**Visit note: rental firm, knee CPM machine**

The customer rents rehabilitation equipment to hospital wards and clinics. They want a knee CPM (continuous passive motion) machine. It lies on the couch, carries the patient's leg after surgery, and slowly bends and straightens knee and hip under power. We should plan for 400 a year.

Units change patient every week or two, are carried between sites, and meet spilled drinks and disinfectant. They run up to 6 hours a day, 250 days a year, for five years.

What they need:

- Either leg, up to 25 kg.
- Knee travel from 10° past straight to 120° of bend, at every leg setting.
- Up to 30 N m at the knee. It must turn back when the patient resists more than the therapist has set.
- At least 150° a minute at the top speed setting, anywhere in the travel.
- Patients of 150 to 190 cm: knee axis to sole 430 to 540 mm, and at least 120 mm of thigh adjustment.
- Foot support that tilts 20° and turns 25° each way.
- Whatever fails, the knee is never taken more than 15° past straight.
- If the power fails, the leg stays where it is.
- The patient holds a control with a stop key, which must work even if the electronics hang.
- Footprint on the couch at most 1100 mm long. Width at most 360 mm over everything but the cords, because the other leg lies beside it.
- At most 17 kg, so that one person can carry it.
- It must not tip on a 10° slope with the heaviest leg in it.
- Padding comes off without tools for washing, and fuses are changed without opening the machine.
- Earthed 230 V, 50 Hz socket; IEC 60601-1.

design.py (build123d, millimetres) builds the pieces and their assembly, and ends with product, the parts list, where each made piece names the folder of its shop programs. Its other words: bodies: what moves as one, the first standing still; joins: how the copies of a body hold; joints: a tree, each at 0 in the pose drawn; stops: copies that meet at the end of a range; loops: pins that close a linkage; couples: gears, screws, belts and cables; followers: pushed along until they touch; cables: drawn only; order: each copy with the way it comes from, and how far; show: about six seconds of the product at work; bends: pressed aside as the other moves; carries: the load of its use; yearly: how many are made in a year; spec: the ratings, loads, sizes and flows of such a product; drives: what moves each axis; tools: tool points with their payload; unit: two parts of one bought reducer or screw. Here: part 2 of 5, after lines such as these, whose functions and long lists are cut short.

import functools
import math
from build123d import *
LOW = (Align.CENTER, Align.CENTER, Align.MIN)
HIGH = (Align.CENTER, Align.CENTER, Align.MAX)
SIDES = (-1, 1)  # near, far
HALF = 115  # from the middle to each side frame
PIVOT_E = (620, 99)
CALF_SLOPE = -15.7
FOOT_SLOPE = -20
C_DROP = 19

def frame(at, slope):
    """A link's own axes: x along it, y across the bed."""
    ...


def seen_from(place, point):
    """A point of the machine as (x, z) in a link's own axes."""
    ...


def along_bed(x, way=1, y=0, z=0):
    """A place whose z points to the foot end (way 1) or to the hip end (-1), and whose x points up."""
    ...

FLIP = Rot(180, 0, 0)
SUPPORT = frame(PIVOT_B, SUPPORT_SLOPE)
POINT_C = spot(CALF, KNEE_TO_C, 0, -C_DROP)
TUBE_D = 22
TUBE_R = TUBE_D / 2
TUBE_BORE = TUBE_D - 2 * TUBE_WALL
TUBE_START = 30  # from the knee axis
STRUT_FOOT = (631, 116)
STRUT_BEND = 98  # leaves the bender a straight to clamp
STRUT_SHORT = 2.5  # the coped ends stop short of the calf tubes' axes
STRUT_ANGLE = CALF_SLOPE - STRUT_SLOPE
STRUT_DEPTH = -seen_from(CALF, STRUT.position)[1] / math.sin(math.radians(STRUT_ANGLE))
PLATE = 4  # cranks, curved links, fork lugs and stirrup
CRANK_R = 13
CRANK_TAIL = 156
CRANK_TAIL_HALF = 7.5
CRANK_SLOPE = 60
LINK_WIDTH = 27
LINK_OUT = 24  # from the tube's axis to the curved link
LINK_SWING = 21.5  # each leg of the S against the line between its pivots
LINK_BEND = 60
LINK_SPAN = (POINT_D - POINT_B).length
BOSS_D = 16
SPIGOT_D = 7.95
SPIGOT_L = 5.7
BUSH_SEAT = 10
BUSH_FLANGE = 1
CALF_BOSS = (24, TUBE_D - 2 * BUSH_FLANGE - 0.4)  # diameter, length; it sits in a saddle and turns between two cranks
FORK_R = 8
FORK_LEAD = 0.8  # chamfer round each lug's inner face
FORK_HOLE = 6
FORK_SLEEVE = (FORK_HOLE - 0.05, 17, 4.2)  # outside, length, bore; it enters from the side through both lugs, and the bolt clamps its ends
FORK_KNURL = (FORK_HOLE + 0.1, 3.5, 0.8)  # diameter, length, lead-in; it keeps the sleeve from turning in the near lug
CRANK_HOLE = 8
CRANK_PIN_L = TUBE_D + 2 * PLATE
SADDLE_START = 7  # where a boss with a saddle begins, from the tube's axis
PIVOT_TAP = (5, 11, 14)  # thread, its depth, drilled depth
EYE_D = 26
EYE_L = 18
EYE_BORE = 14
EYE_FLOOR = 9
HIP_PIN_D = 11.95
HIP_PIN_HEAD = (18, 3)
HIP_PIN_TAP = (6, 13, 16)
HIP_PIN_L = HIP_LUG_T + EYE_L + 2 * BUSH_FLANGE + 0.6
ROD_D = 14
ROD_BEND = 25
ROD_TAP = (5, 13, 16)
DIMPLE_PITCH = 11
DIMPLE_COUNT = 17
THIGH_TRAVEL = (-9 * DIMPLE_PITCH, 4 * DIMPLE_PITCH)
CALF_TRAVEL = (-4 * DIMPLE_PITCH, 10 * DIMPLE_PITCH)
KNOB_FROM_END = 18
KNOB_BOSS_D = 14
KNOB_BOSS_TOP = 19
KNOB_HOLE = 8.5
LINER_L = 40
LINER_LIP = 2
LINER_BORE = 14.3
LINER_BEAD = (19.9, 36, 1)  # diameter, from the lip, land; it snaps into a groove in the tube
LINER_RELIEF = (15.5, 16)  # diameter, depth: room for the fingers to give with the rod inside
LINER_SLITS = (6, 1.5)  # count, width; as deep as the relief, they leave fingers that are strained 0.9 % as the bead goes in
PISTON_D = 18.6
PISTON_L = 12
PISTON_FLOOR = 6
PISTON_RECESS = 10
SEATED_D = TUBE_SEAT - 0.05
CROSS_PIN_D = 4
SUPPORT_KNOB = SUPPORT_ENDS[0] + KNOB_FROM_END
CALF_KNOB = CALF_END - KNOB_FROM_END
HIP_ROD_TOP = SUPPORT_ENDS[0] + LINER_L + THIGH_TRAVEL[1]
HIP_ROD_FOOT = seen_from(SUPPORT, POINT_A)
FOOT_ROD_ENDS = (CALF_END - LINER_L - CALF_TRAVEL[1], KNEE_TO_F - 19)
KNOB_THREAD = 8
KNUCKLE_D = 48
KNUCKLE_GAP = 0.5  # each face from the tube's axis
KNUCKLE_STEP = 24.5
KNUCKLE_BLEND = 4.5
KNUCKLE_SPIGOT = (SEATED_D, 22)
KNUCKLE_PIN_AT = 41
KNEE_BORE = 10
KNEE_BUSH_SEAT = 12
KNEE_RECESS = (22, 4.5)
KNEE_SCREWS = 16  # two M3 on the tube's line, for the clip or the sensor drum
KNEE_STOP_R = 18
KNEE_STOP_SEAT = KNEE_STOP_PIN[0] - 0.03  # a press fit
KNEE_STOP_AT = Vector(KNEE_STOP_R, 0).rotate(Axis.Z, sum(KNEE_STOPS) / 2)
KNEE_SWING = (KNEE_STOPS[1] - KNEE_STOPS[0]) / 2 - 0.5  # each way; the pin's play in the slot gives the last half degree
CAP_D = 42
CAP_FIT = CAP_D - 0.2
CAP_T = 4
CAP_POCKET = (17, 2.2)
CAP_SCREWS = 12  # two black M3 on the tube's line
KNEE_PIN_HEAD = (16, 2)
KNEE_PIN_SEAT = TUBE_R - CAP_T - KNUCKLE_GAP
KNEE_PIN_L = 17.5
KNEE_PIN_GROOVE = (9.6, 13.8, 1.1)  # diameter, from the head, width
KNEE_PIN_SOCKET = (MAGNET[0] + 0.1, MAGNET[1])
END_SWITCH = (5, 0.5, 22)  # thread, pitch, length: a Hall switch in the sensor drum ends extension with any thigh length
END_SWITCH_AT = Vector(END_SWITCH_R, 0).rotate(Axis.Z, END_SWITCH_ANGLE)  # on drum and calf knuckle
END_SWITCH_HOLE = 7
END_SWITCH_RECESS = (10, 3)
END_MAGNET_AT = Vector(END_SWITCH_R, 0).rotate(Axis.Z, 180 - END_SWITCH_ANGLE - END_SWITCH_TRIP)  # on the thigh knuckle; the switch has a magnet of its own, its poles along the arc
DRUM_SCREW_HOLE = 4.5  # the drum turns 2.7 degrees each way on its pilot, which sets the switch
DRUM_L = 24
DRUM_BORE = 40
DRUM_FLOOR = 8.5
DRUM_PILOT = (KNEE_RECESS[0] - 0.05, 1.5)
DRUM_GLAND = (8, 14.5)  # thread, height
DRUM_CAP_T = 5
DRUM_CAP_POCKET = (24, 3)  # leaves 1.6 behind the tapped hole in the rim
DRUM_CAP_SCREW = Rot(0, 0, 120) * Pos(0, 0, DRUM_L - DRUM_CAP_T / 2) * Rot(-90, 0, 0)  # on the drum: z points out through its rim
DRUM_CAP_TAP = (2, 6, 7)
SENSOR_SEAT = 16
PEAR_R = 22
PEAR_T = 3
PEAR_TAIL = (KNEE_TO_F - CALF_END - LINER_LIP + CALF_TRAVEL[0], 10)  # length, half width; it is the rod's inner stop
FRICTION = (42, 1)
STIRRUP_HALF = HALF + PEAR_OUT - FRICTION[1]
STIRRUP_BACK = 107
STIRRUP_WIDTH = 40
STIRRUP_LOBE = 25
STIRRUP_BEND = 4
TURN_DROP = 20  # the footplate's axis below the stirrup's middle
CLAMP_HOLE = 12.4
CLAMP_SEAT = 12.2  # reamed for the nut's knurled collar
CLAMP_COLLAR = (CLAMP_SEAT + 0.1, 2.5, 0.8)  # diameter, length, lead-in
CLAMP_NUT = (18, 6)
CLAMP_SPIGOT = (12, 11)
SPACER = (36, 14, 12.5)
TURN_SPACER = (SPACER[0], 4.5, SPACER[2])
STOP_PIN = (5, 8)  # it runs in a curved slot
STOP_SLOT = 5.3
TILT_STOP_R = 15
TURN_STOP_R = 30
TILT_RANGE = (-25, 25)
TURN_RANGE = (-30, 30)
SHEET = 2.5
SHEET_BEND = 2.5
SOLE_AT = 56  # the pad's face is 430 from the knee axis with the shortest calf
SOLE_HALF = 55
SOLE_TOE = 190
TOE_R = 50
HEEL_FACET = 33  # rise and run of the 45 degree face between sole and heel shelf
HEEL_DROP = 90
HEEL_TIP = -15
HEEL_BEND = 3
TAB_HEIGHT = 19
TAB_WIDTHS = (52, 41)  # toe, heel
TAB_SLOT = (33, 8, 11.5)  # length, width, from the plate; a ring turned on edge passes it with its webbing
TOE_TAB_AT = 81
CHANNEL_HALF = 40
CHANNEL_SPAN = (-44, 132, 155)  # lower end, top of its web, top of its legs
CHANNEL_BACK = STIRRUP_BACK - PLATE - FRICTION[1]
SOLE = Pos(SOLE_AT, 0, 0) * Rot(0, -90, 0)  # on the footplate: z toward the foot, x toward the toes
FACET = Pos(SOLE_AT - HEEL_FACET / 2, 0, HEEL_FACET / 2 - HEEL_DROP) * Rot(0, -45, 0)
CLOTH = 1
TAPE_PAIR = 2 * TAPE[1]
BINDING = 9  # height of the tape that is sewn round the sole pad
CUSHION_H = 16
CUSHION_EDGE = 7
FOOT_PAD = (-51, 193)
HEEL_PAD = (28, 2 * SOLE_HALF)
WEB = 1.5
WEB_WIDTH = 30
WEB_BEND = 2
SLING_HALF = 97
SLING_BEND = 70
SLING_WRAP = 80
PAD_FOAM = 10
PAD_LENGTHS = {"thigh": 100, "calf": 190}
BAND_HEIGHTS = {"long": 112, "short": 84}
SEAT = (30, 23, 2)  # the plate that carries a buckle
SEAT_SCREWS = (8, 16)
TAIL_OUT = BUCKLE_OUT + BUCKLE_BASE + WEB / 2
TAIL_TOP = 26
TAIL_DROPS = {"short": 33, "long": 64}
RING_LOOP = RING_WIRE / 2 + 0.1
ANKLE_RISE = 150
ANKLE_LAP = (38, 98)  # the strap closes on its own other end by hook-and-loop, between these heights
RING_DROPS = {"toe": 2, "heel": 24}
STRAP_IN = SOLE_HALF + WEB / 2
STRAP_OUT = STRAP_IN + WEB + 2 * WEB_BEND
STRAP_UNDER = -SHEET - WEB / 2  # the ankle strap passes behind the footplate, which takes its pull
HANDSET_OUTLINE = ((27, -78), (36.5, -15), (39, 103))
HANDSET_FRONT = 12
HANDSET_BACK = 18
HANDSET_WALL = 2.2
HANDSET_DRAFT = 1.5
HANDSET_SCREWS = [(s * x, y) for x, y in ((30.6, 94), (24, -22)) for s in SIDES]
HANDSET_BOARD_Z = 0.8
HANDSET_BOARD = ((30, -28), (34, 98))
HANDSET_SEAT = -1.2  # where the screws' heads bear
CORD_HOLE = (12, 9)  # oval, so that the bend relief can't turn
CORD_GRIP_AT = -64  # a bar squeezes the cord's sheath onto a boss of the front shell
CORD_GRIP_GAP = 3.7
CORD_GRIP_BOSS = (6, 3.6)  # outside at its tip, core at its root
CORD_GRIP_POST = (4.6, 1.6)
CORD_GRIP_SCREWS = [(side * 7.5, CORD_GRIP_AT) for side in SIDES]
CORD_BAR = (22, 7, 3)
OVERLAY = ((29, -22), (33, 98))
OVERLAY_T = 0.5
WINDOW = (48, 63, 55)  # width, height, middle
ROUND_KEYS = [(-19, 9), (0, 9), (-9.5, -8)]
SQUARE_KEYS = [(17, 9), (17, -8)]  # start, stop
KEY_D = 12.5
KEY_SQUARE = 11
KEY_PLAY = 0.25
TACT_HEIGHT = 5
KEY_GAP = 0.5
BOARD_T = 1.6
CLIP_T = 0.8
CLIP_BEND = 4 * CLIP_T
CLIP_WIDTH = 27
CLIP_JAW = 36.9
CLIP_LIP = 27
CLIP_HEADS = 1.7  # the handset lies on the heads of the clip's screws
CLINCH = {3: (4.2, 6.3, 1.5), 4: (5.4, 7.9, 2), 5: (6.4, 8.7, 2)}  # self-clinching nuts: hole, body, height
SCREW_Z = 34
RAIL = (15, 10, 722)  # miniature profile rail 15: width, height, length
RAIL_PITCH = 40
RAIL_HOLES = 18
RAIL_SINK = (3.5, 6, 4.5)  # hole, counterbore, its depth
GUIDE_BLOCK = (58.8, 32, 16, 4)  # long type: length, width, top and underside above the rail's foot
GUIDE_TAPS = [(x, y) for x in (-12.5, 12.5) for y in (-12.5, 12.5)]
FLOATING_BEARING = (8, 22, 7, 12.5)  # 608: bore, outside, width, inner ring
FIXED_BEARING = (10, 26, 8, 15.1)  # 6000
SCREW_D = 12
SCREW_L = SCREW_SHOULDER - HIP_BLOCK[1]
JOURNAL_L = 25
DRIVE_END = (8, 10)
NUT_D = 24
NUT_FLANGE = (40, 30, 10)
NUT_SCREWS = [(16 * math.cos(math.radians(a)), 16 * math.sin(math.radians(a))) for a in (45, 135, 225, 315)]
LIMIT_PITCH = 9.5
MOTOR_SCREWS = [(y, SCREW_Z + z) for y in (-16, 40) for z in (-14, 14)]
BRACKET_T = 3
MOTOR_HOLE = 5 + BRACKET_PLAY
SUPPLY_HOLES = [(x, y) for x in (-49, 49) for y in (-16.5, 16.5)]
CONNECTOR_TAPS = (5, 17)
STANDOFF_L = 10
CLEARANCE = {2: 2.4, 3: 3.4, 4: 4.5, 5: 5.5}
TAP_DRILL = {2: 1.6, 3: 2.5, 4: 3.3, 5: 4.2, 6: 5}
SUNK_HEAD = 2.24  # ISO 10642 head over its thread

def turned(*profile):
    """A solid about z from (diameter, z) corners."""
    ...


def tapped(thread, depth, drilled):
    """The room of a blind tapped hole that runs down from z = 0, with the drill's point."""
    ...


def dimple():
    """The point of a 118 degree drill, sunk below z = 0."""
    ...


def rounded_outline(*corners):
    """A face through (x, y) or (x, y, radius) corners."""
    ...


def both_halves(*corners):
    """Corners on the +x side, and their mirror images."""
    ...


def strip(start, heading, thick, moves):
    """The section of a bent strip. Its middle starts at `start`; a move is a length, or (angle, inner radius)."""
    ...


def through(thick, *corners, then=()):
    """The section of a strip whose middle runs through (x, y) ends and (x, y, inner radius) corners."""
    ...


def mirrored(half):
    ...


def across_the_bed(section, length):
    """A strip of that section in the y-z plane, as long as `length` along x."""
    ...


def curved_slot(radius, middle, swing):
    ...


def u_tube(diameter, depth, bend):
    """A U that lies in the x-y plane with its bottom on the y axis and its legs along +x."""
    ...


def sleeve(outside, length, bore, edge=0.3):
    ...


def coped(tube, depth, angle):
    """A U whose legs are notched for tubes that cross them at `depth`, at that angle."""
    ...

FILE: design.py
def make_strut():
    return coped(u_tube(TUBE_D, STRUT_DEPTH - STRUT_SHORT, STRUT_BEND), STRUT_DEPTH, STRUT_ANGLE)


FORK_REACH = math.dist(PIVOT_E, STRUT_FOOT)
FORK = frame(PIVOT_E, math.degrees(math.atan2(STRUT_FOOT[1] - PIVOT_E[1], STRUT_FOOT[0] - PIVOT_E[0])))


def fork_blank():
    with BuildPart() as blank:
        with BuildSketch():
            Circle(FORK_R)
            Rectangle(FORK_REACH - 8.5, 2 * FORK_R, align=(Align.MIN, Align.CENTER))
        extrude(amount=PLATE)
    return blank.part


def make_fork_lug():
    """z = 0 is the face toward the blade."""
    with BuildPart() as lug:
        add(fork_blank())
        chamfer(lug.edges().group_by(Axis.Z)[0].sort_by(Axis.X)[:-1], FORK_LEAD)
        with Locations((FORK_REACH, 0)):
            Hole(TUBE_R)
        Hole(FORK_HOLE / 2)
    return lug.part


def make_fork_sleeve():
    (outside, length, bore), (knurl, high, lead) = FORK_SLEEVE, FORK_KNURL
    with BuildPart() as part:
        add(turned((0, 0), (knurl, 0), (knurl, high - lead), (outside, high), (outside, length), (0, length)))
        chamfer(part.edges().group_by(Axis.Z)[-1], 0.3)
        Hole(bore / 2)
    return part.part


CRANK_HEAD = seen_from(SUPPORT, POINT_C)


def make_crank():
    head, slope = Vector(CRANK_HEAD), math.radians(CRANK_SLOPE)
    left, right = (head + Vector(-math.sin(slope), math.cos(slope)) * CRANK_R * k for k in (1, -1))
    elbow = lambda p, y: (p.X - (p.Y - y) / math.tan(slope), y)
    with BuildPart() as crank:
        with BuildSketch():
            add(rounded_outline((CRANK_TAIL, -CRANK_TAIL_HALF, 6), (*elbow(right, -CRANK_TAIL_HALF), 40), (right.X, right.Y), (left.X, left.Y), (*elbow(left, CRANK_TAIL_HALF), 25), (CRANK_TAIL, CRANK_TAIL_HALF, 6)))
            with Locations(CRANK_HEAD):
                Circle(CRANK_R)
                Circle(CRANK_HOLE / 2, mode=Mode.SUBTRACT)
        extrude(amount=PLATE)
    return crank.part


def make_crank_pin():
    thread, depth, _ = PIVOT_TAP
    with BuildPart() as pin:
        add(sleeve(SPIGOT_D, CRANK_PIN_L, TAP_DRILL[thread]))
        with Locations(Pos(0, 0, CRANK_PIN_L), FLIP):
            Hole(thread / 2, depth)
    return pin.part


def make_curved_link():
    drop = LINK_SPAN / 4 * math.tan(math.radians(LINK_SWING))
    inner = LINK_BEND - LINK_WIDTH / 2
    with BuildPart() as link:
        with BuildSketch():
            add(through(LINK_WIDTH, (0, 0), (LINK_SPAN / 4, -drop, inner), (3 * LINK_SPAN / 4, drop, inner), (LINK_SPAN, 0)))
            with Locations((0, 0), (LINK_SPAN, 0)):
                Circle(LINK_WIDTH / 2)
                Circle(BUSH_SEAT / 2, mode=Mode.SUBTRACT)
        extrude(amount=PLATE)
    return link.part


LINK_BOSS_OUT = LINK_OUT - BUSH_FLANGE


def make_link_boss():
    """A boss below z = 0 with a tapped spigot above it."""
    with BuildPart() as boss:
        Cylinder(BOSS_D / 2, LINK_BOSS_OUT - SADDLE_START - 1, align=HIGH)
        Cylinder(SPIGOT_D / 2, SPIGOT_L, align=LOW)
        chamfer(boss.edges().group_by(Axis.Z)[-1], 0.3)
        with Locations((0, 0, SPIGOT_L)):
            add(tapped(*PIVOT_TAP), mode=Mode.SUBTRACT)
        with Locations(Pos(0, 0, -LINK_BOSS_OUT) * Rot(0, 90, 0)):
            Cylinder(TUBE_R, 2 * BOSS_D, mode=Mode.SUBTRACT)
    return boss.part


def make_calf_boss():
    diameter, length = CALF_BOSS
    with BuildPart() as boss:
        add(sleeve(diameter, length, BUSH_SEAT, 0.5))
        with Locations(Pos(0, C_DROP, length / 2) * Rot(0, 90, 0)):
            Cylinder(TUBE_R, 2 * diameter, mode=Mode.SUBTRACT)
    return boss.part


def make_knob_boss():
    with BuildPart() as boss:
        Cylinder(KNOB_BOSS_D / 2, KNOB_BOSS_TOP - SADDLE_START - 2, align=HIGH)
        chamfer(boss.edges().group_by(Axis.Z)[-1], 0.5)
        Hole(KNOB_THREAD / 2)
        with Locations(Pos(0, 0, -KNOB_BOSS_TOP) * Rot(0, 90, 0)):
            Cylinder(TUBE_R, 2 * KNOB_BOSS_D, mode=Mode.SUBTRACT)
    return boss.part


def make_hip_pin():
    with BuildPart() as pin:
        Cylinder(HIP_PIN_HEAD[0] / 2, HIP_PIN_HEAD[1], align=HIGH)
        Cylinder(HIP_PIN_D / 2, HIP_PIN_L, align=LOW)
        chamfer(pin.edges().group_by(Axis.Z)[-1], 0.5)
        with Locations((0, 0, HIP_PIN_L)):
            add(tapped(*HIP_PIN_TAP), mode=Mode.SUBTRACT)
    return pin.part


def make_rod_eye():
    with BuildPart() as eye:
        add(sleeve(EYE_D, EYE_L, EYE_BORE, 0.5))
        with Locations(Pos(0, EYE_FLOOR, EYE_L / 2) * Rot(-90, 0, 0)):
            Cylinder(ROD_D / 2, EYE_D, align=LOW, mode=Mode.SUBTRACT)
    return eye.part


HIP_DIMPLES = [SUPPORT_KNOB + THIGH_TRAVEL[1] - k * DIMPLE_PITCH for k in range(DIMPLE_COUNT)]
FOOT_DIMPLES = [CALF_KNOB - CALF_TRAVEL[1] + k * DIMPLE_PITCH for k in range(DIMPLE_COUNT)]


def hip_rod(side):
    x, z = HIP_ROD_FOOT
    with BuildPart() as rod:
        with BuildLine(Plane.XZ) as path:
            FilletPolyline((HIP_ROD_TOP, 0), (x, 0), (x, z + EYE_FLOOR), radius=ROD_BEND)
        with BuildSketch(Plane.YZ.offset(HIP_ROD_TOP)):
            Circle(ROD_D / 2)
        sweep(path=path.line)
        with Locations(Plane.YZ.offset(HIP_ROD_TOP)):
            add(tapped(*ROD_TAP), mode=Mode.SUBTRACT)
        with Locations(*[Pos(at, side * ROD_D / 2, 0) * Rot(-90 * side, 0, 0) for at in HIP_DIMPLES]):
            add(dimple(), mode=Mode.SUBTRACT)
    return rod.part


def make_near_hip_rod():
    return hip_rod(-1)


def make_far_hip_rod():
    return hip_rod(1)


def make_foot_rod():
    with BuildPart() as rod:
        with BuildSketch(Plane.YZ.offset(FOOT_ROD_ENDS[0])):
            Circle(ROD_D / 2)
        extrude(amount=FOOT_ROD_ENDS[1] - FOOT_ROD_ENDS[0])
        with Locations(Pos(FOOT_ROD_ENDS[0], 0, 0) * Rot(0, -90, 0)):
            add(tapped(*ROD_TAP), mode=Mode.SUBTRACT)
        with Locations(*[(at, 0, ROD_D / 2) for at in FOOT_DIMPLES]):
            add(dimple(), mode=Mode.SUBTRACT)
    return rod.part


def make_liner():
    bead, at, land = LINER_BEAD
    with BuildPart() as liner:
        add(turned((0, -LINER_LIP), (TUBE_D, -LINER_LIP), (TUBE_D, 0), (SEATED_D, 0), (SEATED_D, at), (bead, at), (bead, at + land), (PISTON_D, LINER_L), (0, LINER_L)))
        chamfer(liner.edges().group_by(Axis.Z)[0], 0.5)
        with Locations((0, 0, LINER_L)):
            CounterBoreHole(LINER_BORE / 2, LINER_RELIEF[0] / 2, LINER_RELIEF[1])
            with PolarLocations(TUBE_R, LINER_SLITS[0]):
                Box(TUBE_R, LINER_SLITS[1], LINER_RELIEF[1], align=HIGH, mode=Mode.SUBTRACT)
        with Locations(Pos(0, 0, KNOB_FROM_END) * Rot(-90, 0, 0)):
            Cylinder(KNOB_HOLE / 2, TUBE_D, align=LOW, mode=Mode.SUBTRACT)
    return liner.part


def make_piston():
    with BuildPart() as piston:
        add(sleeve(PISTON_D, PISTON_L, CLEARANCE[5], 0.6))
        with Locations((0, 0, PISTON_FLOOR)):
            Cylinder(PISTON_RECESS / 2, PISTON_L, align=LOW, mode=Mode.SUBTRACT)
    return piston.part


def make_buckle_seat():
    width, height, thick = SEAT
    with BuildPart() as seat:
        with BuildSketch():
            with Locations((0, height / 2 - 1)):
                RectangleRounded(width, height, 2)
            with Locations(*[(side * SEAT_SCREWS[0], SEAT_SCREWS[1]) for side in SIDES]):
                Circle(CLEARANCE[3] / 2, mode=Mode.SUBTRACT)
        extrude(amount=thick)
    return seat.part


# Knee hinge


def knuckle_outline():
    with BuildSketch() as outline:
        Circle(KNUCKLE_D / 2)
        Rectangle(KNUCKLE_STEP, TUBE_D, align=(Align.MIN, Align.CENTER))
        fillet(outline.vertices().filter_by_position(Axis.X, 0, KNUCKLE_D / 2 - 1), KNUCKLE_BLEND)
    return outline.sketch


def knuckle():
    """A disc on the +z side of the tube's axis, with a collar and a spigot along +x."""
    with BuildPart() as part:
        with BuildSketch(Plane.XY.offset(KNUCKLE_GAP)):
            add(knuckle_outline())
        extrude(amount=TUBE_R - KNUCKLE_GAP)
        with BuildSketch(Plane.YZ.offset(KNUCKLE_STEP)):
            Circle(TUBE_R)
        extrude(amount=TUBE_START - KNUCKLE_STEP)
        with BuildSketch(Plane.YZ.offset(TUBE_START)):
            Circle(KNUCKLE_SPIGOT[0] / 2)
        extrude(amount=KNUCKLE_SPIGOT[1])
        chamfer(part.edges().group_by(Axis.X)[-1], 0.5)
        with Locations(Pos(KNUCKLE_PIN_AT, 0, 0) * Rot(90, 0, 0)):
            Hole(CROSS_PIN_D / 2)
    return part.part


KNEE_STOP_HOLES = [(KNEE_STOP_AT.X, side * KNEE_STOP_AT.Y) for side in SIDES]  # one knuckle serves both sides: the upper hole takes the pin


def knee_slot():
    return curved_slot(KNEE_STOP_R, 180, (-KNEE_SWING, KNEE_SWING))


def make_calf_knuckle():
    with BuildPart() as part:
        add(knuckle())
        with Locations((0, 0, TUBE_R)):
            CounterBoreHole(KNEE_BUSH_SEAT / 2, KNEE_RECESS[0] / 2, KNEE_RECESS[1])
            with GridLocations(2 * KNEE_SCREWS, 0, 2, 1):
                Hole(3 / 2)
            with Locations(*KNEE_STOP_HOLES):
                Hole(KNEE_STOP_SEAT / 2)
            with Locations(END_SWITCH_AT):
                CounterBoreHole(END_SWITCH_HOLE / 2, END_SWITCH_RECESS[0] / 2, END_SWITCH_RECESS[1])
    return part.part


def make_thigh_knuckle():
    with BuildPart() as part:
        add(knuckle())
        with Locations((0, 0, TUBE_R)):
            CounterBoreHole(KNEE_BORE / 2, CAP_D / 2, CAP_T)
            with GridLocations(2 * CAP_SCREWS, 0, 2, 1):
                Hole(3 / 2)
        extrude(knee_slot(), TUBE_R, dir=(0, 0, 1), mode=Mode.SUBTRACT)
        with Locations(Pos(END_MAGNET_AT) * Pos(0, 0, KNUCKLE_GAP)):
            Cylinder(KNEE_PIN_SOCKET[0] / 2, KNEE_PIN_SOCKET[1], align=LOW, mode=Mode.SUBTRACT)
    return part.part


KNEE_PIN_PRESS = KNEE_BORE + 0.04
KNEE_PIN_RUN = KNEE_BORE - 0.05


def make_knee_pin():
    groove, at, width = KNEE_PIN_GROOVE
    with BuildPart() as pin:
        Cylinder(KNEE_PIN_HEAD[0] / 2, KNEE_PIN_HEAD[1], align=HIGH)
        Cylinder(KNEE_PIN_PRESS / 2, KNEE_PIN_SEAT, align=LOW)
        Cylinder(KNEE_PIN_RUN / 2, KNEE_PIN_L, align=LOW)
        chamfer(pin.edges().group_by(Axis.Z)[-1], 0.4)
        with BuildSketch(Plane.XY.offset(at)):
            Circle(KNEE_BORE)
            Circle(groove / 2, mode=Mode.SUBTRACT)
        extrude(amount=width, mode=Mode.SUBTRACT)
        with Locations((0, 0, KNEE_PIN_L)):
            Hole(KNEE_PIN_SOCKET[0] / 2, KNEE_PIN_SOCKET[1])  # takes the sensor's magnet
    return pin.part


def cap(thick, pocket):
    """A disc with its outer face on z = 0 and a pocket in its back."""
    with BuildPart() as part:
        Cylinder(CAP_FIT / 2, thick, align=LOW)
        chamfer(part.edges().filter_by(GeomType.CIRCLE), 0.5)
        with Locations((0, 0, thick)):
            Hole(pocket[0] / 2, pocket[1])
    return part.part


def make_knee_cap():
    with BuildPart() as part:
        add(cap(CAP_T, CAP_POCKET))
        with Locations(*[Pos(side * CAP_SCREWS, 0, 0) * FLIP for side in SIDES]):
            CounterSinkHole(CLEARANCE[3] / 2, SUNK_HEAD * 3 / 2, counter_sink_angle=90)
    return part.part


def make_drum_cap():
    with BuildPart() as part:
        add(cap(DRUM_CAP_T, DRUM_CAP_POCKET))
        with Locations(Pos(0, 0, DRUM_CAP_T / 2) * Rot(0, 90, 0) * Pos(0, 0, CAP_FIT / 2)):
            add(tapped(*DRUM_CAP_TAP), mode=Mode.SUBTRACT)
    return part.part


def make_sensor_drum():
    with BuildPart() as drum:
        add(sleeve(KNUCKLE_D, DRUM_L, SENSOR_SEAT, 0.5))
        Cylinder(DRUM_PILOT[0] / 2, DRUM_PILOT[1], align=HIGH)
        chamfer(drum.edges().group_by(Axis.Z)[0], 0.4)
        with Locations((0, 0, DRUM_L)):
            CounterBoreHole(DRUM_BORE / 2, CAP_D / 2, DRUM_CAP_T, DRUM_L - DRUM_FLOOR)
        Hole(SENSOR_SEAT / 2)
        with GridLocations(2 * KNEE_SCREWS, 0, 2, 1):
            Hole(DRUM_SCREW_HOLE / 2)
        with Locations(END_SWITCH_AT):
            Hole(END_SWITCH[0] / 2)
        with Locations(Pos(0, 0, DRUM_GLAND[1]) * Rot(-90, 0, 0)):
            Cylinder(DRUM_GLAND[0] / 2, KNUCKLE_D, align=LOW, mode=Mode.SUBTRACT)
        with Locations(DRUM_CAP_SCREW):
            Cylinder(CLEARANCE[2] / 2, KNUCKLE_D, align=LOW, mode=Mode.SUBTRACT)
    return drum.part


# Foot


def make_pear_plate():
    length, half = PEAR_TAIL
    slope = math.asin(PEAR_R / math.hypot(length, half)) - math.atan2(half, length)
    x, y = -PEAR_R * math.sin(slope), PEAR_R * math.cos(slope)
    with BuildPart() as plate:
        with BuildSketch():
            Circle(PEAR_R)
            add(rounded_outline((-length, -half, 2), (x, -y), (x, y), (-length, half, 2)))
            Circle(CLAMP_HOLE / 2, mode=Mode.SUBTRACT)
            add(curved_slot(TILT_STOP_R, FOOT_SLOPE - CALF_SLOPE, TILT_RANGE), mode=Mode.SUBTRACT)
        extrude(amount=PEAR_T)
    return plate.part


def make_friction_washer():
    with BuildPart() as washer:
        with BuildSketch():
            Circle(FRICTION[0] / 2)
            Circle(CLAMP_HOLE / 2, mode=Mode.SUBTRACT)
            with Locations((TILT_STOP_R, 0)):
                Circle(STOP_SLOT / 2, mode=Mode.SUBTRACT)
        extrude(amount=FRICTION[1])
    return washer.part


def make_clamp_nut():
    collar, high, lead = CLAMP_COLLAR
    with BuildPart() as nut:
        Cylinder(CLAMP_NUT[0] / 2, CLAMP_NUT[1], align=HIGH)
        add(turned((0, 0), (collar, 0), (collar, high - lead), (CLAMP_SPIGOT[0], high), (0, high)))  # knurled
        Cylinder(CLAMP_SPIGOT[0] / 2, CLAMP_SPIGOT[1], align=LOW)
        chamfer(nut.edges().group_by(Axis.Z)[-1], 0.4)
        Hole(KNOB_THREAD / 2)
    return nut.part


def make_clamp_spacer():
    return sleeve(*SPACER, 1)


def make_turn_spacer():
    return sleeve(*TURN_SPACER, 0.5)


STIRRUP_FACES = [*[Plane((0, side * (STIRRUP_HALF - PLATE), 0), x_dir=(1, 0, 0), z_dir=(0, side, 0)) for side in SIDES], Plane((STIRRUP_BACK - PLATE, 0, -TURN_DROP), x_dir=(0, 0, 1), z_dir=(1, 0, 0))]
STIRRUP_BORES = (CLAMP_SEAT, CLAMP_SEAT, CLAMP_HOLE)
STOP_RADII = (TILT_STOP_R, TILT_STOP_R, TURN_STOP_R)


def make_stirrup():
    leg, back = STIRRUP_HALF - PLATE / 2, STIRRUP_BACK - PLATE / 2
    with BuildPart() as stirrup:
        with BuildSketch(Plane.XY.offset(-STIRRUP_WIDTH / 2)):
            add(through(PLATE, (0, -leg), (back, -leg, STIRRUP_BEND), (back, leg, STIRRUP_BEND), (0, leg)))
        extrude(amount=STIRRUP_WIDTH)
        with BuildSketch(*STIRRUP_FACES):
            Circle(STIRRUP_LOBE)
        extrude(amount=PLATE)
        for face, bore, radius in zip(STIRRUP_FACES, STIRRUP_BORES, STOP_RADII):
            with BuildSketch(face):
                Circle(bore / 2)
                with Locations((radius, 0)):
                    Circle(STOP_PIN[0] / 2)
            extrude(amount=PLATE, mode=Mode.SUBTRACT)
    return stirrup.part


def strap_tab(side, width):
    """A slotted tab bent up from the edge of a plate whose upper face is z = 0."""
    out = SOLE_HALF + SHEET_BEND + SHEET / 2
    length, wide, at = TAB_SLOT
    with BuildPart() as tab:
        add(across_the_bed(through(SHEET, (side * (SOLE_HALF - 1), -SHEET / 2), (side * out, -SHEET / 2, SHEET_BEND), (side * out, TAB_HEIGHT)), width))
        fillet(tab.edges().filter_by(Axis.Y).group_by(Axis.Z)[-1], 5)
        with BuildSketch(Plane.XZ):
            with Locations((0, at)):
                RectangleRounded(length, wide, 1)
        extrude(amount=2 * out, both=True, mode=Mode.SUBTRACT)
    return tab.part


def make_footplate():
    sole, shelf = SOLE_AT + SHEET / 2, -HEEL_DROP - SHEET / 2
    facet = HEEL_FACET + SHEET / 2 * (2 - math.sqrt(2))
    with BuildPart() as plate:
        with BuildSketch(Plane.XZ):
            add(through(SHEET, (sole, SOLE_TOE), (sole, shelf + facet, HEEL_BEND), (sole - facet, shelf, HEEL_BEND), (HEEL_TIP, shelf)))
        extrude(amount=SOLE_HALF, both=True)
        fillet(plate.edges().filter_by(Axis.X).group_by(Axis.Z)[-1], TOE_R)
        fillet(plate.edges().filter_by(Axis.Z).group_by(Axis.X)[0], 12)
        for side in SIDES:
            for place, width in zip((SOLE * Pos(TOE_TAB_AT, 0, 0), FACET), TAB_WIDTHS):
                with Locations(place):
                    add(strap_tab(side, width))
    return plate.part


def make_foot_channel():
    low, web_top, leg_top = CHANNEL_SPAN
    root, leg, back = SOLE_AT + SHEET, CHANNEL_HALF - SHEET / 2, CHANNEL_BACK - SHEET / 2
    knee = CHANNEL_BACK - SHEET - SHEET_BEND - 4
    with BuildPart() as channel:
        with BuildSketch(Plane.XY.offset(low)):
            add(through(SHEET, (root, -leg), (back, -leg, SHEET_BEND), (back, leg, SHEET_BEND), (root, leg)))
        extrude(amount=leg_top - low)
        with BuildSketch(Plane.XZ):
            Polygon((root, leg_top), (knee, web_top), (CHANNEL_BACK, web_top), (CHANNEL_BACK, leg_top), align=None)
        extrude(amount=CHANNEL_HALF, both=True, mode=Mode.SUBTRACT)
        with BuildSketch(Plane((CHANNEL_BACK, 0, -TURN_DROP), x_dir=(0, 0, 1), z_dir=(1, 0, 0))):
            Circle(CLAMP_SEAT / 2)
            add(curved_slot(TURN_STOP_R, 0, TURN_RANGE))
        extrude(amount=-SHEET, mode=Mode.SUBTRACT)
    return channel.part


# Pads and straps


SOLE_PAD_RADII = (12, TOE_R)  # heel, toe


def cushion_outline(name, inset=0):
    """The sole pad or a heel pad from above."""
    if name == "sole":
        (heel, toe), half, radii = FOOT_PAD, SOLE_HALF - CLOTH, SOLE_PAD_RADII
    else:
        heel, toe, half, radii = -HEEL_PAD[0] / 2, HEEL_PAD[0] / 2, HEEL_PAD[1] / 2, (7.5, 7.5)
    heel, toe, half, (a, b) = heel + inset, toe - inset, half - inset, (r - inset for r in radii)
    return rounded_outline((heel, -half, a), (toe, -half, b), (toe, half, b), (heel, half, a))


def cushion_body(name, inset=0):
    with BuildPart() as body:
        with BuildSketch():
            add(cushion_outline(name, inset))
        extrude(amount=CUSHION_H - inset)
        fillet(body.edges().group_by(Axis.Z)[-1], CUSHION_EDGE - inset)
    return body.part


def cushion_cover(name):
    with BuildPart() as cover:
        add(cushion_body(name))
        add(cushion_body(name, CLOTH), mode=Mode.SUBTRACT)
    return cover.part


def cushion_layer(name, inset, thick):
    with BuildPart() as layer:
        extrude(cushion_outline(name, inset), thick)
    return layer.part


def make_sole_cover():
    return cushion_cover("sole")


def make_sole_foam():
    return cushion_layer("sole", 5, CUSHION_H - 2 * CLOTH)


def make_sole_back():
    return cushion_layer("sole", CLOTH, CLOTH)

def make_sole_binding():
    """A tape round the pad's edge; its ends butt behind the heel."""
    heel, toe, half = FOOT_PAD[0] - CLOTH / 2, FOOT_PAD[1] + CLOTH / 2, SOLE_HALF - CLOTH / 2
    small, large = SOLE_PAD_RADII
    with BuildPart() as binding:
        extrude(through(CLOTH, (heel, -0.2), (heel, -half, small), (toe, -half, large), (toe, half, large), (heel, half, small), (heel, 0.2)), BINDING)
    return binding.part


def make_heel_cover():
    return cushion_cover("heel")


def make_heel_foam():
    return cushion_layer("heel", 5, CUSHION_H - 2 * CLOTH)


def make_heel_back():
    return cushion_layer("heel", CLOTH, CLOTH)


SLING_FLAT = SLING_HALF - SLING_BEND
PAD_T = PAD_FOAM + 2 * CLOTH
PAD_HEM = 5
PAD_RISE = WEB + TAPE_PAIR  # a pad lies on the tapes of its bands
PAD_EDGE = Pos(SLING_FLAT, SLING_BEND) * Rot(0, 0, SLING_WRAP) * Pos(0, PAD_RISE + PAD_T / 2 - SLING_BEND)  # in the section: the middle of the pad where its hem begins


def sling_layer(rise, thick, *then):
    """Half of a layer of the sling whose underside lies `rise` above the band's."""
    return strip((0, rise + thick / 2), 0, thick, [SLING_FLAT, (SLING_WRAP, SLING_BEND - rise - thick), *then])


def pad_sleeve(name):
    half = sling_layer(PAD_RISE, CLOTH, PAD_HEM, (180, PAD_FOAM / 2), PAD_HEM, (-SLING_WRAP, SLING_BEND - PAD_RISE - PAD_T), SLING_FLAT - 0.2)
    return across_the_bed(mirrored(half), PAD_LENGTHS[name] - 2 * CLOTH)


def pad_foam(name):
    return across_the_bed(mirrored(sling_layer(PAD_RISE + CLOTH, PAD_FOAM, PAD_HEM)), PAD_LENGTHS[name] - 2 * CLOTH)


def pad_binding(name):
    """A tape folded over the hem on one side of a sling's pad."""
    section = strip((0, -(PAD_T + CLOTH) / 2), 0, CLOTH, [PAD_HEM, (180, PAD_T / 2), PAD_HEM])
    return across_the_bed(section, PAD_LENGTHS[name])


def make_thigh_binding():
    return pad_binding("thigh")


def make_calf_binding():
    return pad_binding("calf")


def make_thigh_sleeve():
    return pad_sleeve("thigh")


def make_calf_sleeve():
    return pad_sleeve("calf")


def make_thigh_foam():
    return pad_foam("thigh")


def make_calf_foam():
    return pad_foam("calf")


def make_pad_end():
    with BuildPart() as end:
        with BuildSketch():
            add(sling_layer(PAD_RISE, PAD_T, PAD_HEM))
            with Locations(PAD_EDGE * Pos(PAD_HEM, 0)):
                Circle(PAD_T / 2)
            mirror(about=Plane.YZ)
        extrude(amount=CLOTH)
    return end.part


def sling_band(name):
    half = strip((0, WEB / 2), 0, WEB, [SLING_FLAT, (90, SLING_BEND - WEB), BAND_HEIGHTS[name] - SLING_BEND])
    return across_the_bed(mirrored(half), WEB_WIDTH)


def make_long_band():
    return sling_band("long")


def make_short_band():
    return sling_band("short")


def ring_loop():
    """Moves that take a strap round a ring's bar and lay its end back on it, to be sewn."""
    closing = 2 * RING_LOOP - 0.1 - 2 * (WEB_BEND + WEB / 2) * (1 - math.cos(math.radians(35)))
    return [(180, RING_LOOP), 2, (35, WEB_BEND), closing / math.sin(math.radians(35)), (-35, WEB_BEND), 5]


def buckle_strap(name):
    inside = SLING_HALF + WEB / 2 - HALF
    return across_the_bed(through(WEB, (inside, -20), (inside, 6, 10), (inside + TAIL_TOP - 6, TAIL_TOP, 6), (TAIL_OUT, TAIL_TOP, WEB_BEND), (TAIL_OUT, -TAIL_DROPS[name]), then=ring_loop()), WEB_WIDTH)


def make_short_strap():
    return buckle_strap("short")


def make_long_strap():
    return buckle_strap("long")


def make_ankle_strap():
    """One length: over the instep, out through the far tab, behind the plate, in through the near tab and up under its own end."""
    lap, slot = -STRAP_IN - WEB - TAPE_PAIR, TAB_SLOT[2]
    over = (lap, ANKLE_LAP[0] - 8), (lap, ANKLE_RISE, 48), (STRAP_IN, ANKLE_RISE, 48)
    behind = both_halves((STRAP_IN, slot + WEB, WEB), (STRAP_OUT, slot - WEB, WEB), (STRAP_OUT, STRAP_UNDER, SHEET_BEND + SHEET))
    return across_the_bed(through(WEB, *over, *behind, (-STRAP_IN, ANKLE_LAP[1] + 2)), WEB_WIDTH)


def make_heel_loop():
    """Sewn to the ankle strap behind the plate, it carries a ring at each end."""
    under = STRAP_UNDER - WEB
    return across_the_bed(mirrored(through(WEB, (0, under), (STRAP_OUT, under, WEB_BEND), (STRAP_OUT, -RING_DROPS["heel"]), then=ring_loop())), WEB_WIDTH)


def make_toe_loop():
    """Sewn to the sole pad's binding, it passes out through the tab's slot and down to its ring."""
    bend = TAB_SLOT[2] - TAB_SLOT[1] / 2 - 0.5
    return across_the_bed(strip((STRAP_IN, SHEET_BEND), 90, WEB, [bend - SHEET_BEND, (-180, WEB_BEND), bend + RING_DROPS["toe"], *ring_loop()]), WEB_WIDTH)


# Handset


def handset_outline(inset):
    (low, bottom), (mid, waist), (high, top) = HANDSET_OUTLINE
    with BuildSketch() as outline:
        add(rounded_outline(*both_halves((low, bottom, 5), (mid, waist, 300), (high, top, 5))))
        if inset:
            offset(amount=-inset)
    return outline.sketch


def handset_body(depth, inset=0):
    """Half of the handset from its seam to `depth` (negative for the back), or the room `inset` inside it."""
    reach = abs(depth) - inset
    with BuildPart() as body:
        with BuildSketch():
            add(handset_outline(inset))
        with BuildSketch(Plane.XY.offset(math.copysign(reach, depth))):
            add(handset_outline(inset + reach * math.tan(math.radians(HANDSET_DRAFT))))
        loft(ruled=True)
        fillet(body.edges().group_by(Axis.Z)[-(depth > 0)], 3 - inset)
    return body.part


def key_shapes(play):
    with BuildSketch() as keys:
        with Locations(*ROUND_KEYS):
            Circle(KEY_D / 2 + play)
        with Locations(*SQUARE_KEYS):
            RectangleRounded(KEY_SQUARE + 2 * play, KEY_SQUARE + 2 * play, 1.5 + play)
    return keys.sketch


def openings():
    with BuildSketch() as holes:
        add(key_shapes(KEY_PLAY))
        with Locations((0, WINDOW[2])):
            RectangleRounded(WINDOW[0], WINDOW[1], 1)
    return holes.sketch


def overlay_outline(play=0):
    (low, bottom), (high, top) = OVERLAY
    return rounded_outline(*both_halves((low + play, bottom - play, 1), (high + play, top + play, 1)))


def cord_notch():
    with BuildPart() as notch:
        with BuildSketch(Plane.XZ.offset(-HANDSET_OUTLINE[0][1])):
            SlotOverall(*CORD_HOLE)
        extrude(amount=4, both=True)
    return notch.part


def drafted_post(diameter, length):
    """A post or hole that has `diameter` at z = 0 and widens over `length`, up or down."""
    wide = diameter + 2 * abs(length) * math.tan(math.radians(0.6))
    return turned((0, 0), (diameter, 0), (wide, length), (0, length))


def front_outside():
    """The front shell as the mould's cavity forms it."""
    with BuildPart() as outside:
        add(handset_body(HANDSET_FRONT))
        with BuildSketch(Plane.XY.offset(HANDSET_FRONT)):
            add(overlay_outline(0.2))
        extrude(amount=-OVERLAY_T, mode=Mode.SUBTRACT)
    return outside.part


def back_outside():
    """The back shell as the mould's cavity forms it."""
    with BuildPart() as outside:
        add(handset_body(-HANDSET_BACK))
        with Locations(*[(x, y, HANDSET_SEAT) for x, y in HANDSET_SCREWS]):
            add(drafted_post(4.6, -HANDSET_BACK), mode=Mode.SUBTRACT)
    return outside.part


HANDSET_INSIDE = HANDSET_FRONT - HANDSET_WALL
HANDSET_BOARD_TOP = HANDSET_BOARD_Z + BOARD_T


def make_handset_front():
    with BuildPart() as shell:
        add(front_outside())
        add(handset_body(HANDSET_FRONT, HANDSET_WALL), mode=Mode.SUBTRACT)
        with Locations(*[(x, y, HANDSET_BOARD_TOP) for x, y in HANDSET_SCREWS]):
            add(drafted_post(4.8, HANDSET_INSIDE - HANDSET_BOARD_TOP + 0.5))
            Cylinder(1.75 / 2, HANDSET_INSIDE - HANDSET_BOARD_TOP, align=LOW, mode=Mode.SUBTRACT)
        for places, tip, (outside, core) in (([(0, CORD_GRIP_AT)], CORD_GRIP_GAP / 2, CORD_GRIP_BOSS), (CORD_GRIP_SCREWS, -CORD_GRIP_GAP / 2, CORD_GRIP_POST)):
            with Locations(*[(x, y, tip) for x, y in places]):
                add(drafted_post(outside, HANDSET_INSIDE - tip + 0.5))
            with Locations(*[(x, y, HANDSET_INSIDE) for x, y in places]):
                add(drafted_post(core, tip - HANDSET_INSIDE), mode=Mode.SUBTRACT)
        with BuildSketch(Plane.XY.offset(HANDSET_INSIDE)):
            add(openings())
        extrude(amount=HANDSET_WALL, mode=Mode.SUBTRACT)
        add(cord_notch(), mode=Mode.SUBTRACT)
    return shell.part


def make_handset_back():
    with BuildPart() as shell:
        add(back_outside())
        add(handset_body(-HANDSET_BACK, HANDSET_WALL), mode=Mode.SUBTRACT)
        with Locations(*[(x, y, HANDSET_BOARD_Z) for x, y in HANDSET_SCREWS]):
            add(drafted_post(7.2, -HANDSET_BACK + 1 - HANDSET_BOARD_Z))
            Hole(CLEARANCE[2] / 2, 3)
        with Locations(*[(x, y, HANDSET_SEAT) for x, y in HANDSET_SCREWS]):
            add(drafted_post(4.6, -HANDSET_BACK), mode=Mode.SUBTRACT)
        add(cord_notch(), mode=Mode.SUBTRACT)
    return shell.part


def make_cord_bar():
    length, width, thick = CORD_BAR
    with BuildPart() as bar:
        with BuildSketch():
            SlotOverall(length, width)
            with Locations(*[(x, 0) for x, _ in CORD_GRIP_SCREWS]):
                Circle(CLEARANCE[2] / 2, mode=Mode.SUBTRACT)
        extrude(amount=thick)
    return bar.part


def make_overlay():
    with BuildPart() as overlay:
        with BuildSketch():
            add(overlay_outline())
            add(openings(), mode=Mode.SUBTRACT)
        extrude(amount=OVERLAY_T)
    return overlay.part


KEYPAD = (58, 32, 1)


def make_keypad():
    """Five keys on one mat; z = 0 is the mat's upper face."""
    with BuildPart() as keypad:
        with BuildSketch():
            RectangleRounded(KEYPAD[0], KEYPAD[1], 3)
        extrude(amount=-KEYPAD[2])
        extrude(key_shapes(0), HANDSET_WALL + 0.8)
        fillet(keypad.edges().group_by(Axis.Z)[-1], 0.6)
        with Locations(*ROUND_KEYS, *SQUARE_KEYS):
            Cylinder(2, HANDSET_INSIDE - HANDSET_BOARD_TOP - TACT_HEIGHT - KEY_GAP, align=HIGH)
        with GridLocations(KEYPAD[0] - 5, KEYPAD[1] - 5, 2, 2):
            add(drafted_post(3.4, HANDSET_INSIDE - HANDSET_BOARD_TOP).moved(Pos(0, 0, HANDSET_BOARD_TOP - HANDSET_INSIDE)))  # legs that stand on the board
    return keypad.part


def make_handset_board():
    (low, bottom), (high, top) = HANDSET_BOARD
    with BuildPart() as board:
        with BuildSketch():
            add(rounded_outline(*both_halves((low, bottom, 2), (high, top, 2))))
            with Locations(*HANDSET_SCREWS):
                Circle(CLEARANCE[2] / 2, mode=Mode.SUBTRACT)
        extrude(amount=BOARD_T)
    return board.part


def make_clip():
    jaw, top = CLIP_JAW + CLIP_T / 2, 1.5 * CLIP_T + CLIP_HEADS + HANDSET_BACK + HANDSET_FRONT
    with BuildPart() as clip:
        with BuildSketch(Plane.XZ):
            add(mirrored(through(CLIP_T, (0, CLIP_T / 2), (jaw, CLIP_T / 2, CLIP_BEND), (jaw, top, CLIP_BEND), (CLIP_LIP, top))))
        extrude(amount=CLIP_WIDTH / 2, both=True)
        fillet(clip.edges().filter_by(Axis.Z).filter_by(lambda e: abs(abs(e.center().X) - CLIP_LIP) < 0.01), 2)
        with GridLocations(2 * KNEE_SCREWS, 0, 2, 1):
            Hole(CLEARANCE[3] / 2, CLIP_T)
    return clip.part


# Bought: screws, nuts, pins, rings and bearings

BUTTON_HEADS = {3: (5.7, 1.65, 2), 4: (7.6, 2.2, 2.5), 5: (9.5, 2.75, 3), 6: (10.5, 3.3, 4)}  # ISO 7380: across, high, socket
CAP_HEADS = {2: (3.8, 2, 1.5), 3: (5.5, 3, 2.5), 4: (7, 4, 3), 5: (8.5, 5, 4)}  # ISO 4762
PAN_HEADS = {2.2: (4.2, 1.8), 2.9: (5.5, 2.4)}


def hexagon(flats, low, high):
    with BuildPart() as prism:
        with BuildSketch(Plane.XY.offset(low)):
            RegularPolygon(flats / 2, 6, major_radius=False)
        extrude(amount=high - low)
    return prism.part


def shank(thread, length):
    return (0, -length), (0.8 * thread, -length), (thread, 0.1 * thread - length)


def make_button_screw(thread, length):
    across, high, socket = BUTTON_HEADS[thread]
    with BuildPart() as screw:
        add(turned(*shank(thread, length), (thread, 0), (0, 0)))
        with BuildSketch(Plane.XZ):
            with BuildLine():
                Polyline((0.65 * socket, high), (0, high), (0, 0), (across / 2, 0), (across / 2, 0.15 * high))
                RadiusArc((across / 2, 0.15 * high), (0.65 * socket, high), -0.6 * across)
            make_face()
        revolve(axis=Axis.Z)
        add(hexagon(socket, 0.3 * high, high), mode=Mode.SUBTRACT)
    return screw.part


def make_cap_screw(thread, length):
    across, high, socket = CAP_HEADS[thread]
    with BuildPart() as screw:
        add(turned(*shank(thread, length), (thread, 0), (across, 0), (across, 0.9 * high), (across - 0.2 * high, high), (0, high)))
        add(hexagon(socket, 0.45 * high, high), mode=Mode.SUBTRACT)
    return screw.part


def make_sunk_screw(thread, length):
    with BuildPart() as screw:
        add(turned(*shank(thread, length), (thread, -0.62 * thread), (SUNK_HEAD * thread, 0), (0, 0)))
        add(hexagon(BUTTON_HEADS[thread][2], -0.44 * thread, 0), mode=Mode.SUBTRACT)
    return screw.part


def make_set_screw(thread, length):
    with BuildPart() as screw:
        add(turned(*shank(thread, length), (thread, 0), (0, 0)))
        add(hexagon(thread / 2, -0.6 * thread, 0), mode=Mode.SUBTRACT)
    return screw.part


def make_tapping_screw(thread, length):
    across, high = PAN_HEADS[thread]
    with BuildPart() as screw:
        add(turned((0, -length), (0.2 * thread, -length), (thread, 0.8 * thread - length), (thread, 0), (across, 0), (across, 0.55 * high), (0.66 * across, high), (0, high)))
        with Locations(Pos(0, 0, high), Pos(0, 0, high) * Rot(0, 0, 90)):
            Box(0.55 * across, 0.13 * across, high, mode=Mode.SUBTRACT)
    return screw.part


def make_nut(thread, flats, high, collar=0):
    with BuildPart() as nut:
        add(hexagon(flats, 0, high))
        add(turned((0, 0), (flats, 0), (1.2 * flats, 0.06 * flats), (1.2 * flats, high - 0.06 * flats), (flats, high), (0, high)), mode=Mode.INTERSECT)
        if collar:
            add(turned((0, high), (0.94 * flats, high), (0.8 * flats, high + collar), (0, high + collar)))
        Hole(thread / 2)
    return nut.part


def make_washer(bore, outside, thick):
    return turned((bore, 0), (outside, 0), (outside, thick), (bore, thick))


def make_clinch_nut(thread):
    hole, body, high = CLINCH[thread]
    return turned((thread, -0.9), (hole, -0.9), (hole, 0), (body, 0), (body, high), (thread, high))


def make_dowel_pin(diameter, length):
    return turned((0, 0), (diameter - 0.4, 0), (diameter, 0.8), (diameter, length - 0.3), (diameter - 0.6, length), (0, length))


def make_spring_pin(diameter, length):
    bore, tip, lead = 0.6 * diameter, 0.8 * diameter, 0.75
    with BuildPart() as pin:
        add(turned((bore, 0), (tip, 0), (diameter, -lead), (diameter, lead - length), (tip, -length), (bore, -length)))
        Box(0.5, diameter, length, align=(Align.CENTER, Align.MAX, Align.MAX), mode=Mode.SUBTRACT)
    return pin.part


def make_tube_plug():
    head, deep, sleeve_d = 3, 11, TUBE_BORE - 2.4
    with BuildPart() as plug:
        Cylinder(TUBE_R, head, align=HIGH)
        fillet(plug.edges().group_by(Axis.Z)[0], 1.2)
        add(make_washer(sleeve_d - 2.4, sleeve_d, deep))
        with Locations(*[(0, 0, 1.5 + 2.4 * k) for k in range(4)]):
            add(make_washer(sleeve_d, TUBE_BORE + 0.1, 0.9))  # thin ribs, which stand 0.7 higher until the tube bends them back
    return plug.part


def make_flanged_bush(bore, length, flange):
    outside, end = bore + 2, BUSH_FLANGE - length
    return turned((bore, end), (outside - 0.8, end), (outside, end + 0.7), (outside, 0), (flange, 0), (flange, BUSH_FLANGE), (bore + 0.6, BUSH_FLANGE), (bore, BUSH_FLANGE - 0.3))


CIRCLIPS = {8: (7.6, 0.8, 1.5, 3.2, 2.4, 1.8, 1.2), 10: (9.6, 1, 1.8, 3.3, 3, 2.4, 1.5)}  # DIN 471: seat, thick, back, lug, its width, gap, hole


def make_circlip(shaft):
    seat, thick, back, lug, wide, gap, hole = CIRCLIPS[shaft]
    inner, across = seat / 2, (gap + wide) / 2
    with BuildPart() as ring:
        with BuildSketch():
            with Locations((0, 0.2 * back)):
                Circle(inner + 0.8 * back)
            Rectangle(gap + 2 * wide, inner + lug, align=(Align.CENTER, Align.MAX))
            Circle(inner + lug, mode=Mode.INTERSECT)
            Circle(inner, mode=Mode.SUBTRACT)
            Rectangle(gap, inner + 2 * lug, align=(Align.CENTER, Align.MAX), mode=Mode.SUBTRACT)
            with Locations(*[(side * across, -math.sqrt((inner + lug - hole) ** 2 - across**2)) for side in SIDES]):
                Circle(hole / 2, mode=Mode.SUBTRACT)
        extrude(amount=thick)
    return ring.part


def make_inner_ring(bearing):
    bore, _, width, ring = bearing
    return make_washer(bore, ring, width)


def make_outer_ring(bearing):
    _, outside, width, ring = bearing
    return turned((ring + 0.1, 0.3), (outside - 4, 0.3), (outside - 4, 0), (outside, 0), (outside, width), (outside - 4, width), (outside - 4, width - 0.3), (ring + 0.1, width - 0.3))


def make_standoff():
    with BuildPart() as standoff:
        add(hexagon(5.5, 0, STANDOFF_L))
        Hole(3 / 2)
    return standoff.part


# Bought: drive


def rail_bar(length, play=0):
    """The rail with its two ball tracks, grown by the play."""
    half, waist, high = RAIL[0] / 2 + play, 12.6 / 2 + play, RAIL[1] + play
    return across_the_bed(rounded_outline(*both_halves((half, 0), (half, 4.5), (waist, 5.8), (waist, 6.8), (half, 8), (half, high - 0.5), (half - 0.5, high))), length)


def make_guide_rail():
    hole, head, sink = RAIL_SINK
    with BuildPart() as rail:
        add(rail_bar(RAIL[2]))
        with Locations((0, 0, RAIL[1])):
            with GridLocations(RAIL_PITCH, 0, RAIL_HOLES, 1):
                CounterBoreHole(hole / 2, head / 2, sink)
    return rail.part


GUIDE_TAP_DEPTH = 4


def make_guide_block():
    length, width, top, low = GUIDE_BLOCK
    with BuildPart() as block:
        with Locations((0, 0, low)):
            Box(43.4, width, top - low, align=LOW)
            Box(length, width - 1, top - low - 0.6, align=LOW)  # its end caps and wipers
        add(rail_bar(length, 0.15), mode=Mode.SUBTRACT)
        with Locations(*[(x, y, top) for x, y in GUIDE_TAPS]):
            Hole(3 / 2, GUIDE_TAP_DEPTH)
    return block.part


SHAFT_FLAT = 3.5  # from the axis of an 8 mm drive end


def make_ball_screw():
    journal, floating, (drive, drive_l) = FIXED_BEARING[0], FLOATING_BEARING[0], DRIVE_END
    end, groove = -JOURNAL_L - drive_l, SCREW_L + FLOATING_BEARING[2]
    with BuildPart() as screw:
        add(turned((0, end), (drive - 1, end), (drive, end + 0.5), (drive, -JOURNAL_L), (journal, -JOURNAL_L), (journal, 0), (SCREW_D, 0), (SCREW_D, SCREW_L), (floating, SCREW_L), (floating, groove + 2.5), (floating - 1, groove + 3), (0, groove + 3)))
        with Locations((0, 0, groove)):
            add(make_washer(CIRCLIPS[8][0], SCREW_D, 0.9), mode=Mode.SUBTRACT)
        with Locations((SHAFT_FLAT, 0, end)):
            Box(2, drive, drive_l - 1, align=(Align.MIN, Align.CENTER, Align.MIN), mode=Mode.SUBTRACT)
    return screw.part


def make_ball_nut():
    across, flats, thick = NUT_FLANGE
    with BuildPart() as nut:
        Cylinder(across / 2, thick, align=HIGH)
        Box(across, flats, thick, align=HIGH, mode=Mode.INTERSECT)
        Cylinder(NUT_D / 2, 38.5, align=LOW)
        chamfer(nut.edges().group_by(Axis.Z)[-1], 0.8)
        Hole(SCREW_D / 2 + 0.2)
        with Locations(*NUT_SCREWS):
            Hole(CLEARANCE[4] / 2)
    return nut.part


COUPLING = (20, 8, 25)  # across, hub length, length


def coupling_sectors(starts, angle, inner, low, high):
    with BuildPart() as sectors:
        for start in starts:
            with BuildSketch(Plane.XZ.rotated((0, 0, start))):
                Polygon((inner, low), (COUPLING[0] / 2, low), (COUPLING[0] / 2, high), (inner, high), align=None)
            revolve(axis=Axis.Z, revolution_arc=angle)
    return sectors.part


def make_coupling_hub():
    across, hub, length = COUPLING
    with BuildPart() as part:
        Cylinder(across / 2, hub, align=LOW)
        add(coupling_sectors((-30, 150), 60, 5.6, hub, length - hub - 1))
        Hole(DRIVE_END[0] / 2)
        with Locations(along_bed(0, z=hub / 2)):
            Cylinder(4 / 2, across, align=LOW, mode=Mode.SUBTRACT)
    return part.part


def make_coupling_spider():
    _, hub, length = COUPLING
    with BuildPart() as spider:
        with Locations((0, 0, hub)):
            add(make_washer(8.6, 11, length - 2 * hub))
        add(coupling_sectors((30, 120, 210, 300), 30, 5, hub, length - hub))
    return spider.part


GEARBOX = (-22, 50, 25, 40)  # ends from the output shaft, half width, depth
MOTOR_CAN = (42, 70)
TACHO = (30, 10)
MOTOR_SHAFT_OUT = 15
GEARBOX_HOLES = [(y, SCREW_Z - z) for y, z in MOTOR_SCREWS]


def make_gearbox():
    near, far, half, deep = GEARBOX
    with BuildPart() as gearbox:
        extrude(rounded_outline((near, -half, 5), (far, -half, 2), (far, half, 2), (near, half, 5)), -deep)
        Cylinder(16 / 2, BRACKET_T - 0.5, align=LOW)
        with Locations((0, 0, BRACKET_T)):
            Hole(DRIVE_END[0] / 2 + 0.05, deep)
        with Locations(*GEARBOX_HOLES):
            Hole(MOTOR_HOLE / 2)
    return gearbox.part


def make_motor():
    across, length = MOTOR_CAN
    with BuildPart() as motor:
        with Locations(along_bed(GEARBOX[1], z=-GEARBOX[3] / 2)):
            add(turned((0, 0), (across, 0), (across, length - 2), (across - 4, length), (TACHO[0], length), (TACHO[0], length + TACHO[1]), (0, length + TACHO[1])))
    return motor.part


def make_motor_shaft():
    with BuildPart() as shaft:
        with Locations((0, 0, MOTOR_SHAFT_OUT)):
            Cylinder(DRIVE_END[0] / 2, MOTOR_SHAFT_OUT + GEARBOX[3] - 4, align=HIGH)
        chamfer(shaft.edges().group_by(Axis.Z)[-1], 0.5)
        with Locations((SHAFT_FLAT, 0, MOTOR_SHAFT_OUT)):
            Box(2, DRIVE_END[0], 11, align=(Align.MIN, Align.CENTER, Align.MAX), mode=Mode.SUBTRACT)
    return shaft.part


# Bought: electrics

LIMIT_CASE = (19.8, -2.9, 7.3, 6.4)  # length, foot and top from the screws, thickness
LIMIT_HINGE = (-8.6, 7.6, 3.2)
LIMIT_TAGS = (-8, 0.8, 8)  # common, normally open, normally closed


def make_limit_switch():
    length, foot, top, thick = LIMIT_CASE
    with BuildPart() as case:
        extrude(rounded_outline((-length / 2, foot), (length / 2, foot), (length / 2, top), (-length / 2, top)), thick)
        with GridLocations(LIMIT_PITCH, 0, 2, 1):
            Hole(2.35 / 2)
        with Locations(LIMIT_HINGE):
            Cylinder(0.65, 3.8, mode=Mode.SUBTRACT)
        with Locations(*[(x, foot, thick / 2) for x in LIMIT_TAGS]):
            Box(0.5, 6.4, 3.2, align=(Align.CENTER, Align.MAX, Align.CENTER))
    return case.part


def make_limit_lever():
    with BuildPart() as lever:
        with Locations(Pos(LIMIT_HINGE) * Rot(0, 0, 12.5)):
            Cylinder(0.6, 3.6)
            Box(26, 0.3, 3.6, align=(Align.MIN, Align.CENTER, Align.CENTER))
    return lever.part


SUPPLY = (109, 52, 33.5)
SUPPLY_BODY = 87
SUPPLY_FLANGE = 4
SUPPLY_TERMINALS = [(end * SUPPLY[0] / 2, side * 3.75, 10) for end in SIDES for side in SIDES]  # neutral, live, plus, minus


def make_supply():
    """Potted in its case, with a shrouded terminal block at each end."""
    length, width, height = SUPPLY
    with BuildPart() as supply:
        with BuildSketch():
            RectangleRounded(length, width, 3)
            with Locations(*SUPPLY_HOLES):
                Circle(3.5 / 2, mode=Mode.SUBTRACT)
        extrude(amount=SUPPLY_FLANGE)
        Box(SUPPLY_BODY, width, height, align=LOW)
        fillet(supply.edges().group_by(Axis.Z)[-1], 1.5)
        Box(length, 16, 19, align=LOW)
    return supply.part


CONNECTOR = (44, 22, 14)
CONNECTOR_PITCH = 6.6
CONNECTOR_GRIP = 10


def make_mains_connector():
    """A socket, and toward -x its keyed plug with latch and cord grip."""
    length, width, high = CONNECTOR
    with BuildPart() as connector:
        Box(length / 2, width, high, align=(Align.MIN, Align.CENTER, Align.MIN))
        with Locations((0, 0, 2)):
            Box(length, width - 2, high - 4, align=LOW)
        with Locations((-length / 2, 0, 2)):
            Box(CONNECTOR_GRIP, 12, high - 4, align=(Align.MAX, Align.CENTER, Align.MIN))
        with Locations((-4, 0, high - 2)):
            Box(16, 6, 3.5, align=LOW)
        with Locations(*[(x, 0, 0) for x in CONNECTOR_TAPS]):
            Cylinder(3 / 2, 4, align=LOW, mode=Mode.SUBTRACT)
    return connector.part


FUSE_TAGS = (3, -37)  # each from the axis, tips
FUSE_AT = -14
FUSE_CAP_THREAD = (8, 6)


def make_fuse_holder():
    """z = 0 is the panel's face; its tags are soldered and booted."""
    thread, deep = FUSE_CAP_THREAD
    with BuildPart() as holder:
        add(turned((0, -30), (10.5, -30), (10.5, -12), (12, -12), (12, 0), (15, 0), (15, 2), (14, 2.5), (thread, 2.5), (thread, 2.5 - deep), (5.2, 2.5 - deep), (5.2, FUSE_AT - 10), (0, FUSE_AT - 10)))
        with Locations(*[(side * FUSE_TAGS[0], 0, FUSE_TAGS[1]) for side in SIDES]):
            Box(0.5, 2.8, 7, align=LOW)
    return holder.part


def make_fuse_cap():
    """It screws into the holder, onto the fuse."""
    thread, deep = FUSE_CAP_THREAD
    with BuildPart() as fuse_cap:
        add(turned((0, FUSE_AT + 10), (5, FUSE_AT + 10), (5, 3 - deep), (thread, 3 - deep), (thread, 3), (12, 3), (12, 5.5), (11, 6), (0, 6)))
        with Locations((0, 0, 6)):
            Box(8, 1.2, 3, mode=Mode.SUBTRACT)
    return fuse_cap.part


def make_fuse():
    return turned((0, -10), (5, -10), (5, -5), (4.6, -5), (4.6, 5), (5, 5), (5, 10), (0, 10))


TERMINAL_T = 0.75


def make_ring_terminal():
    with BuildPart() as terminal:
        with BuildSketch():
            Circle(4)
            Rectangle(7, 2.8, align=(Align.MIN, Align.CENTER))
            Circle(4.3 / 2, mode=Mode.SUBTRACT)
        extrude(amount=TERMINAL_T)
        with Locations(along_bed(6.8, z=1.65)):
            add(make_washer(1.8, 4.3, 10.2))
    return terminal.part


SWITCH_TAGS = (5.5, 3.5, -37)  # pitch, each pole from the middle, tips
SWITCH_BODY = -30
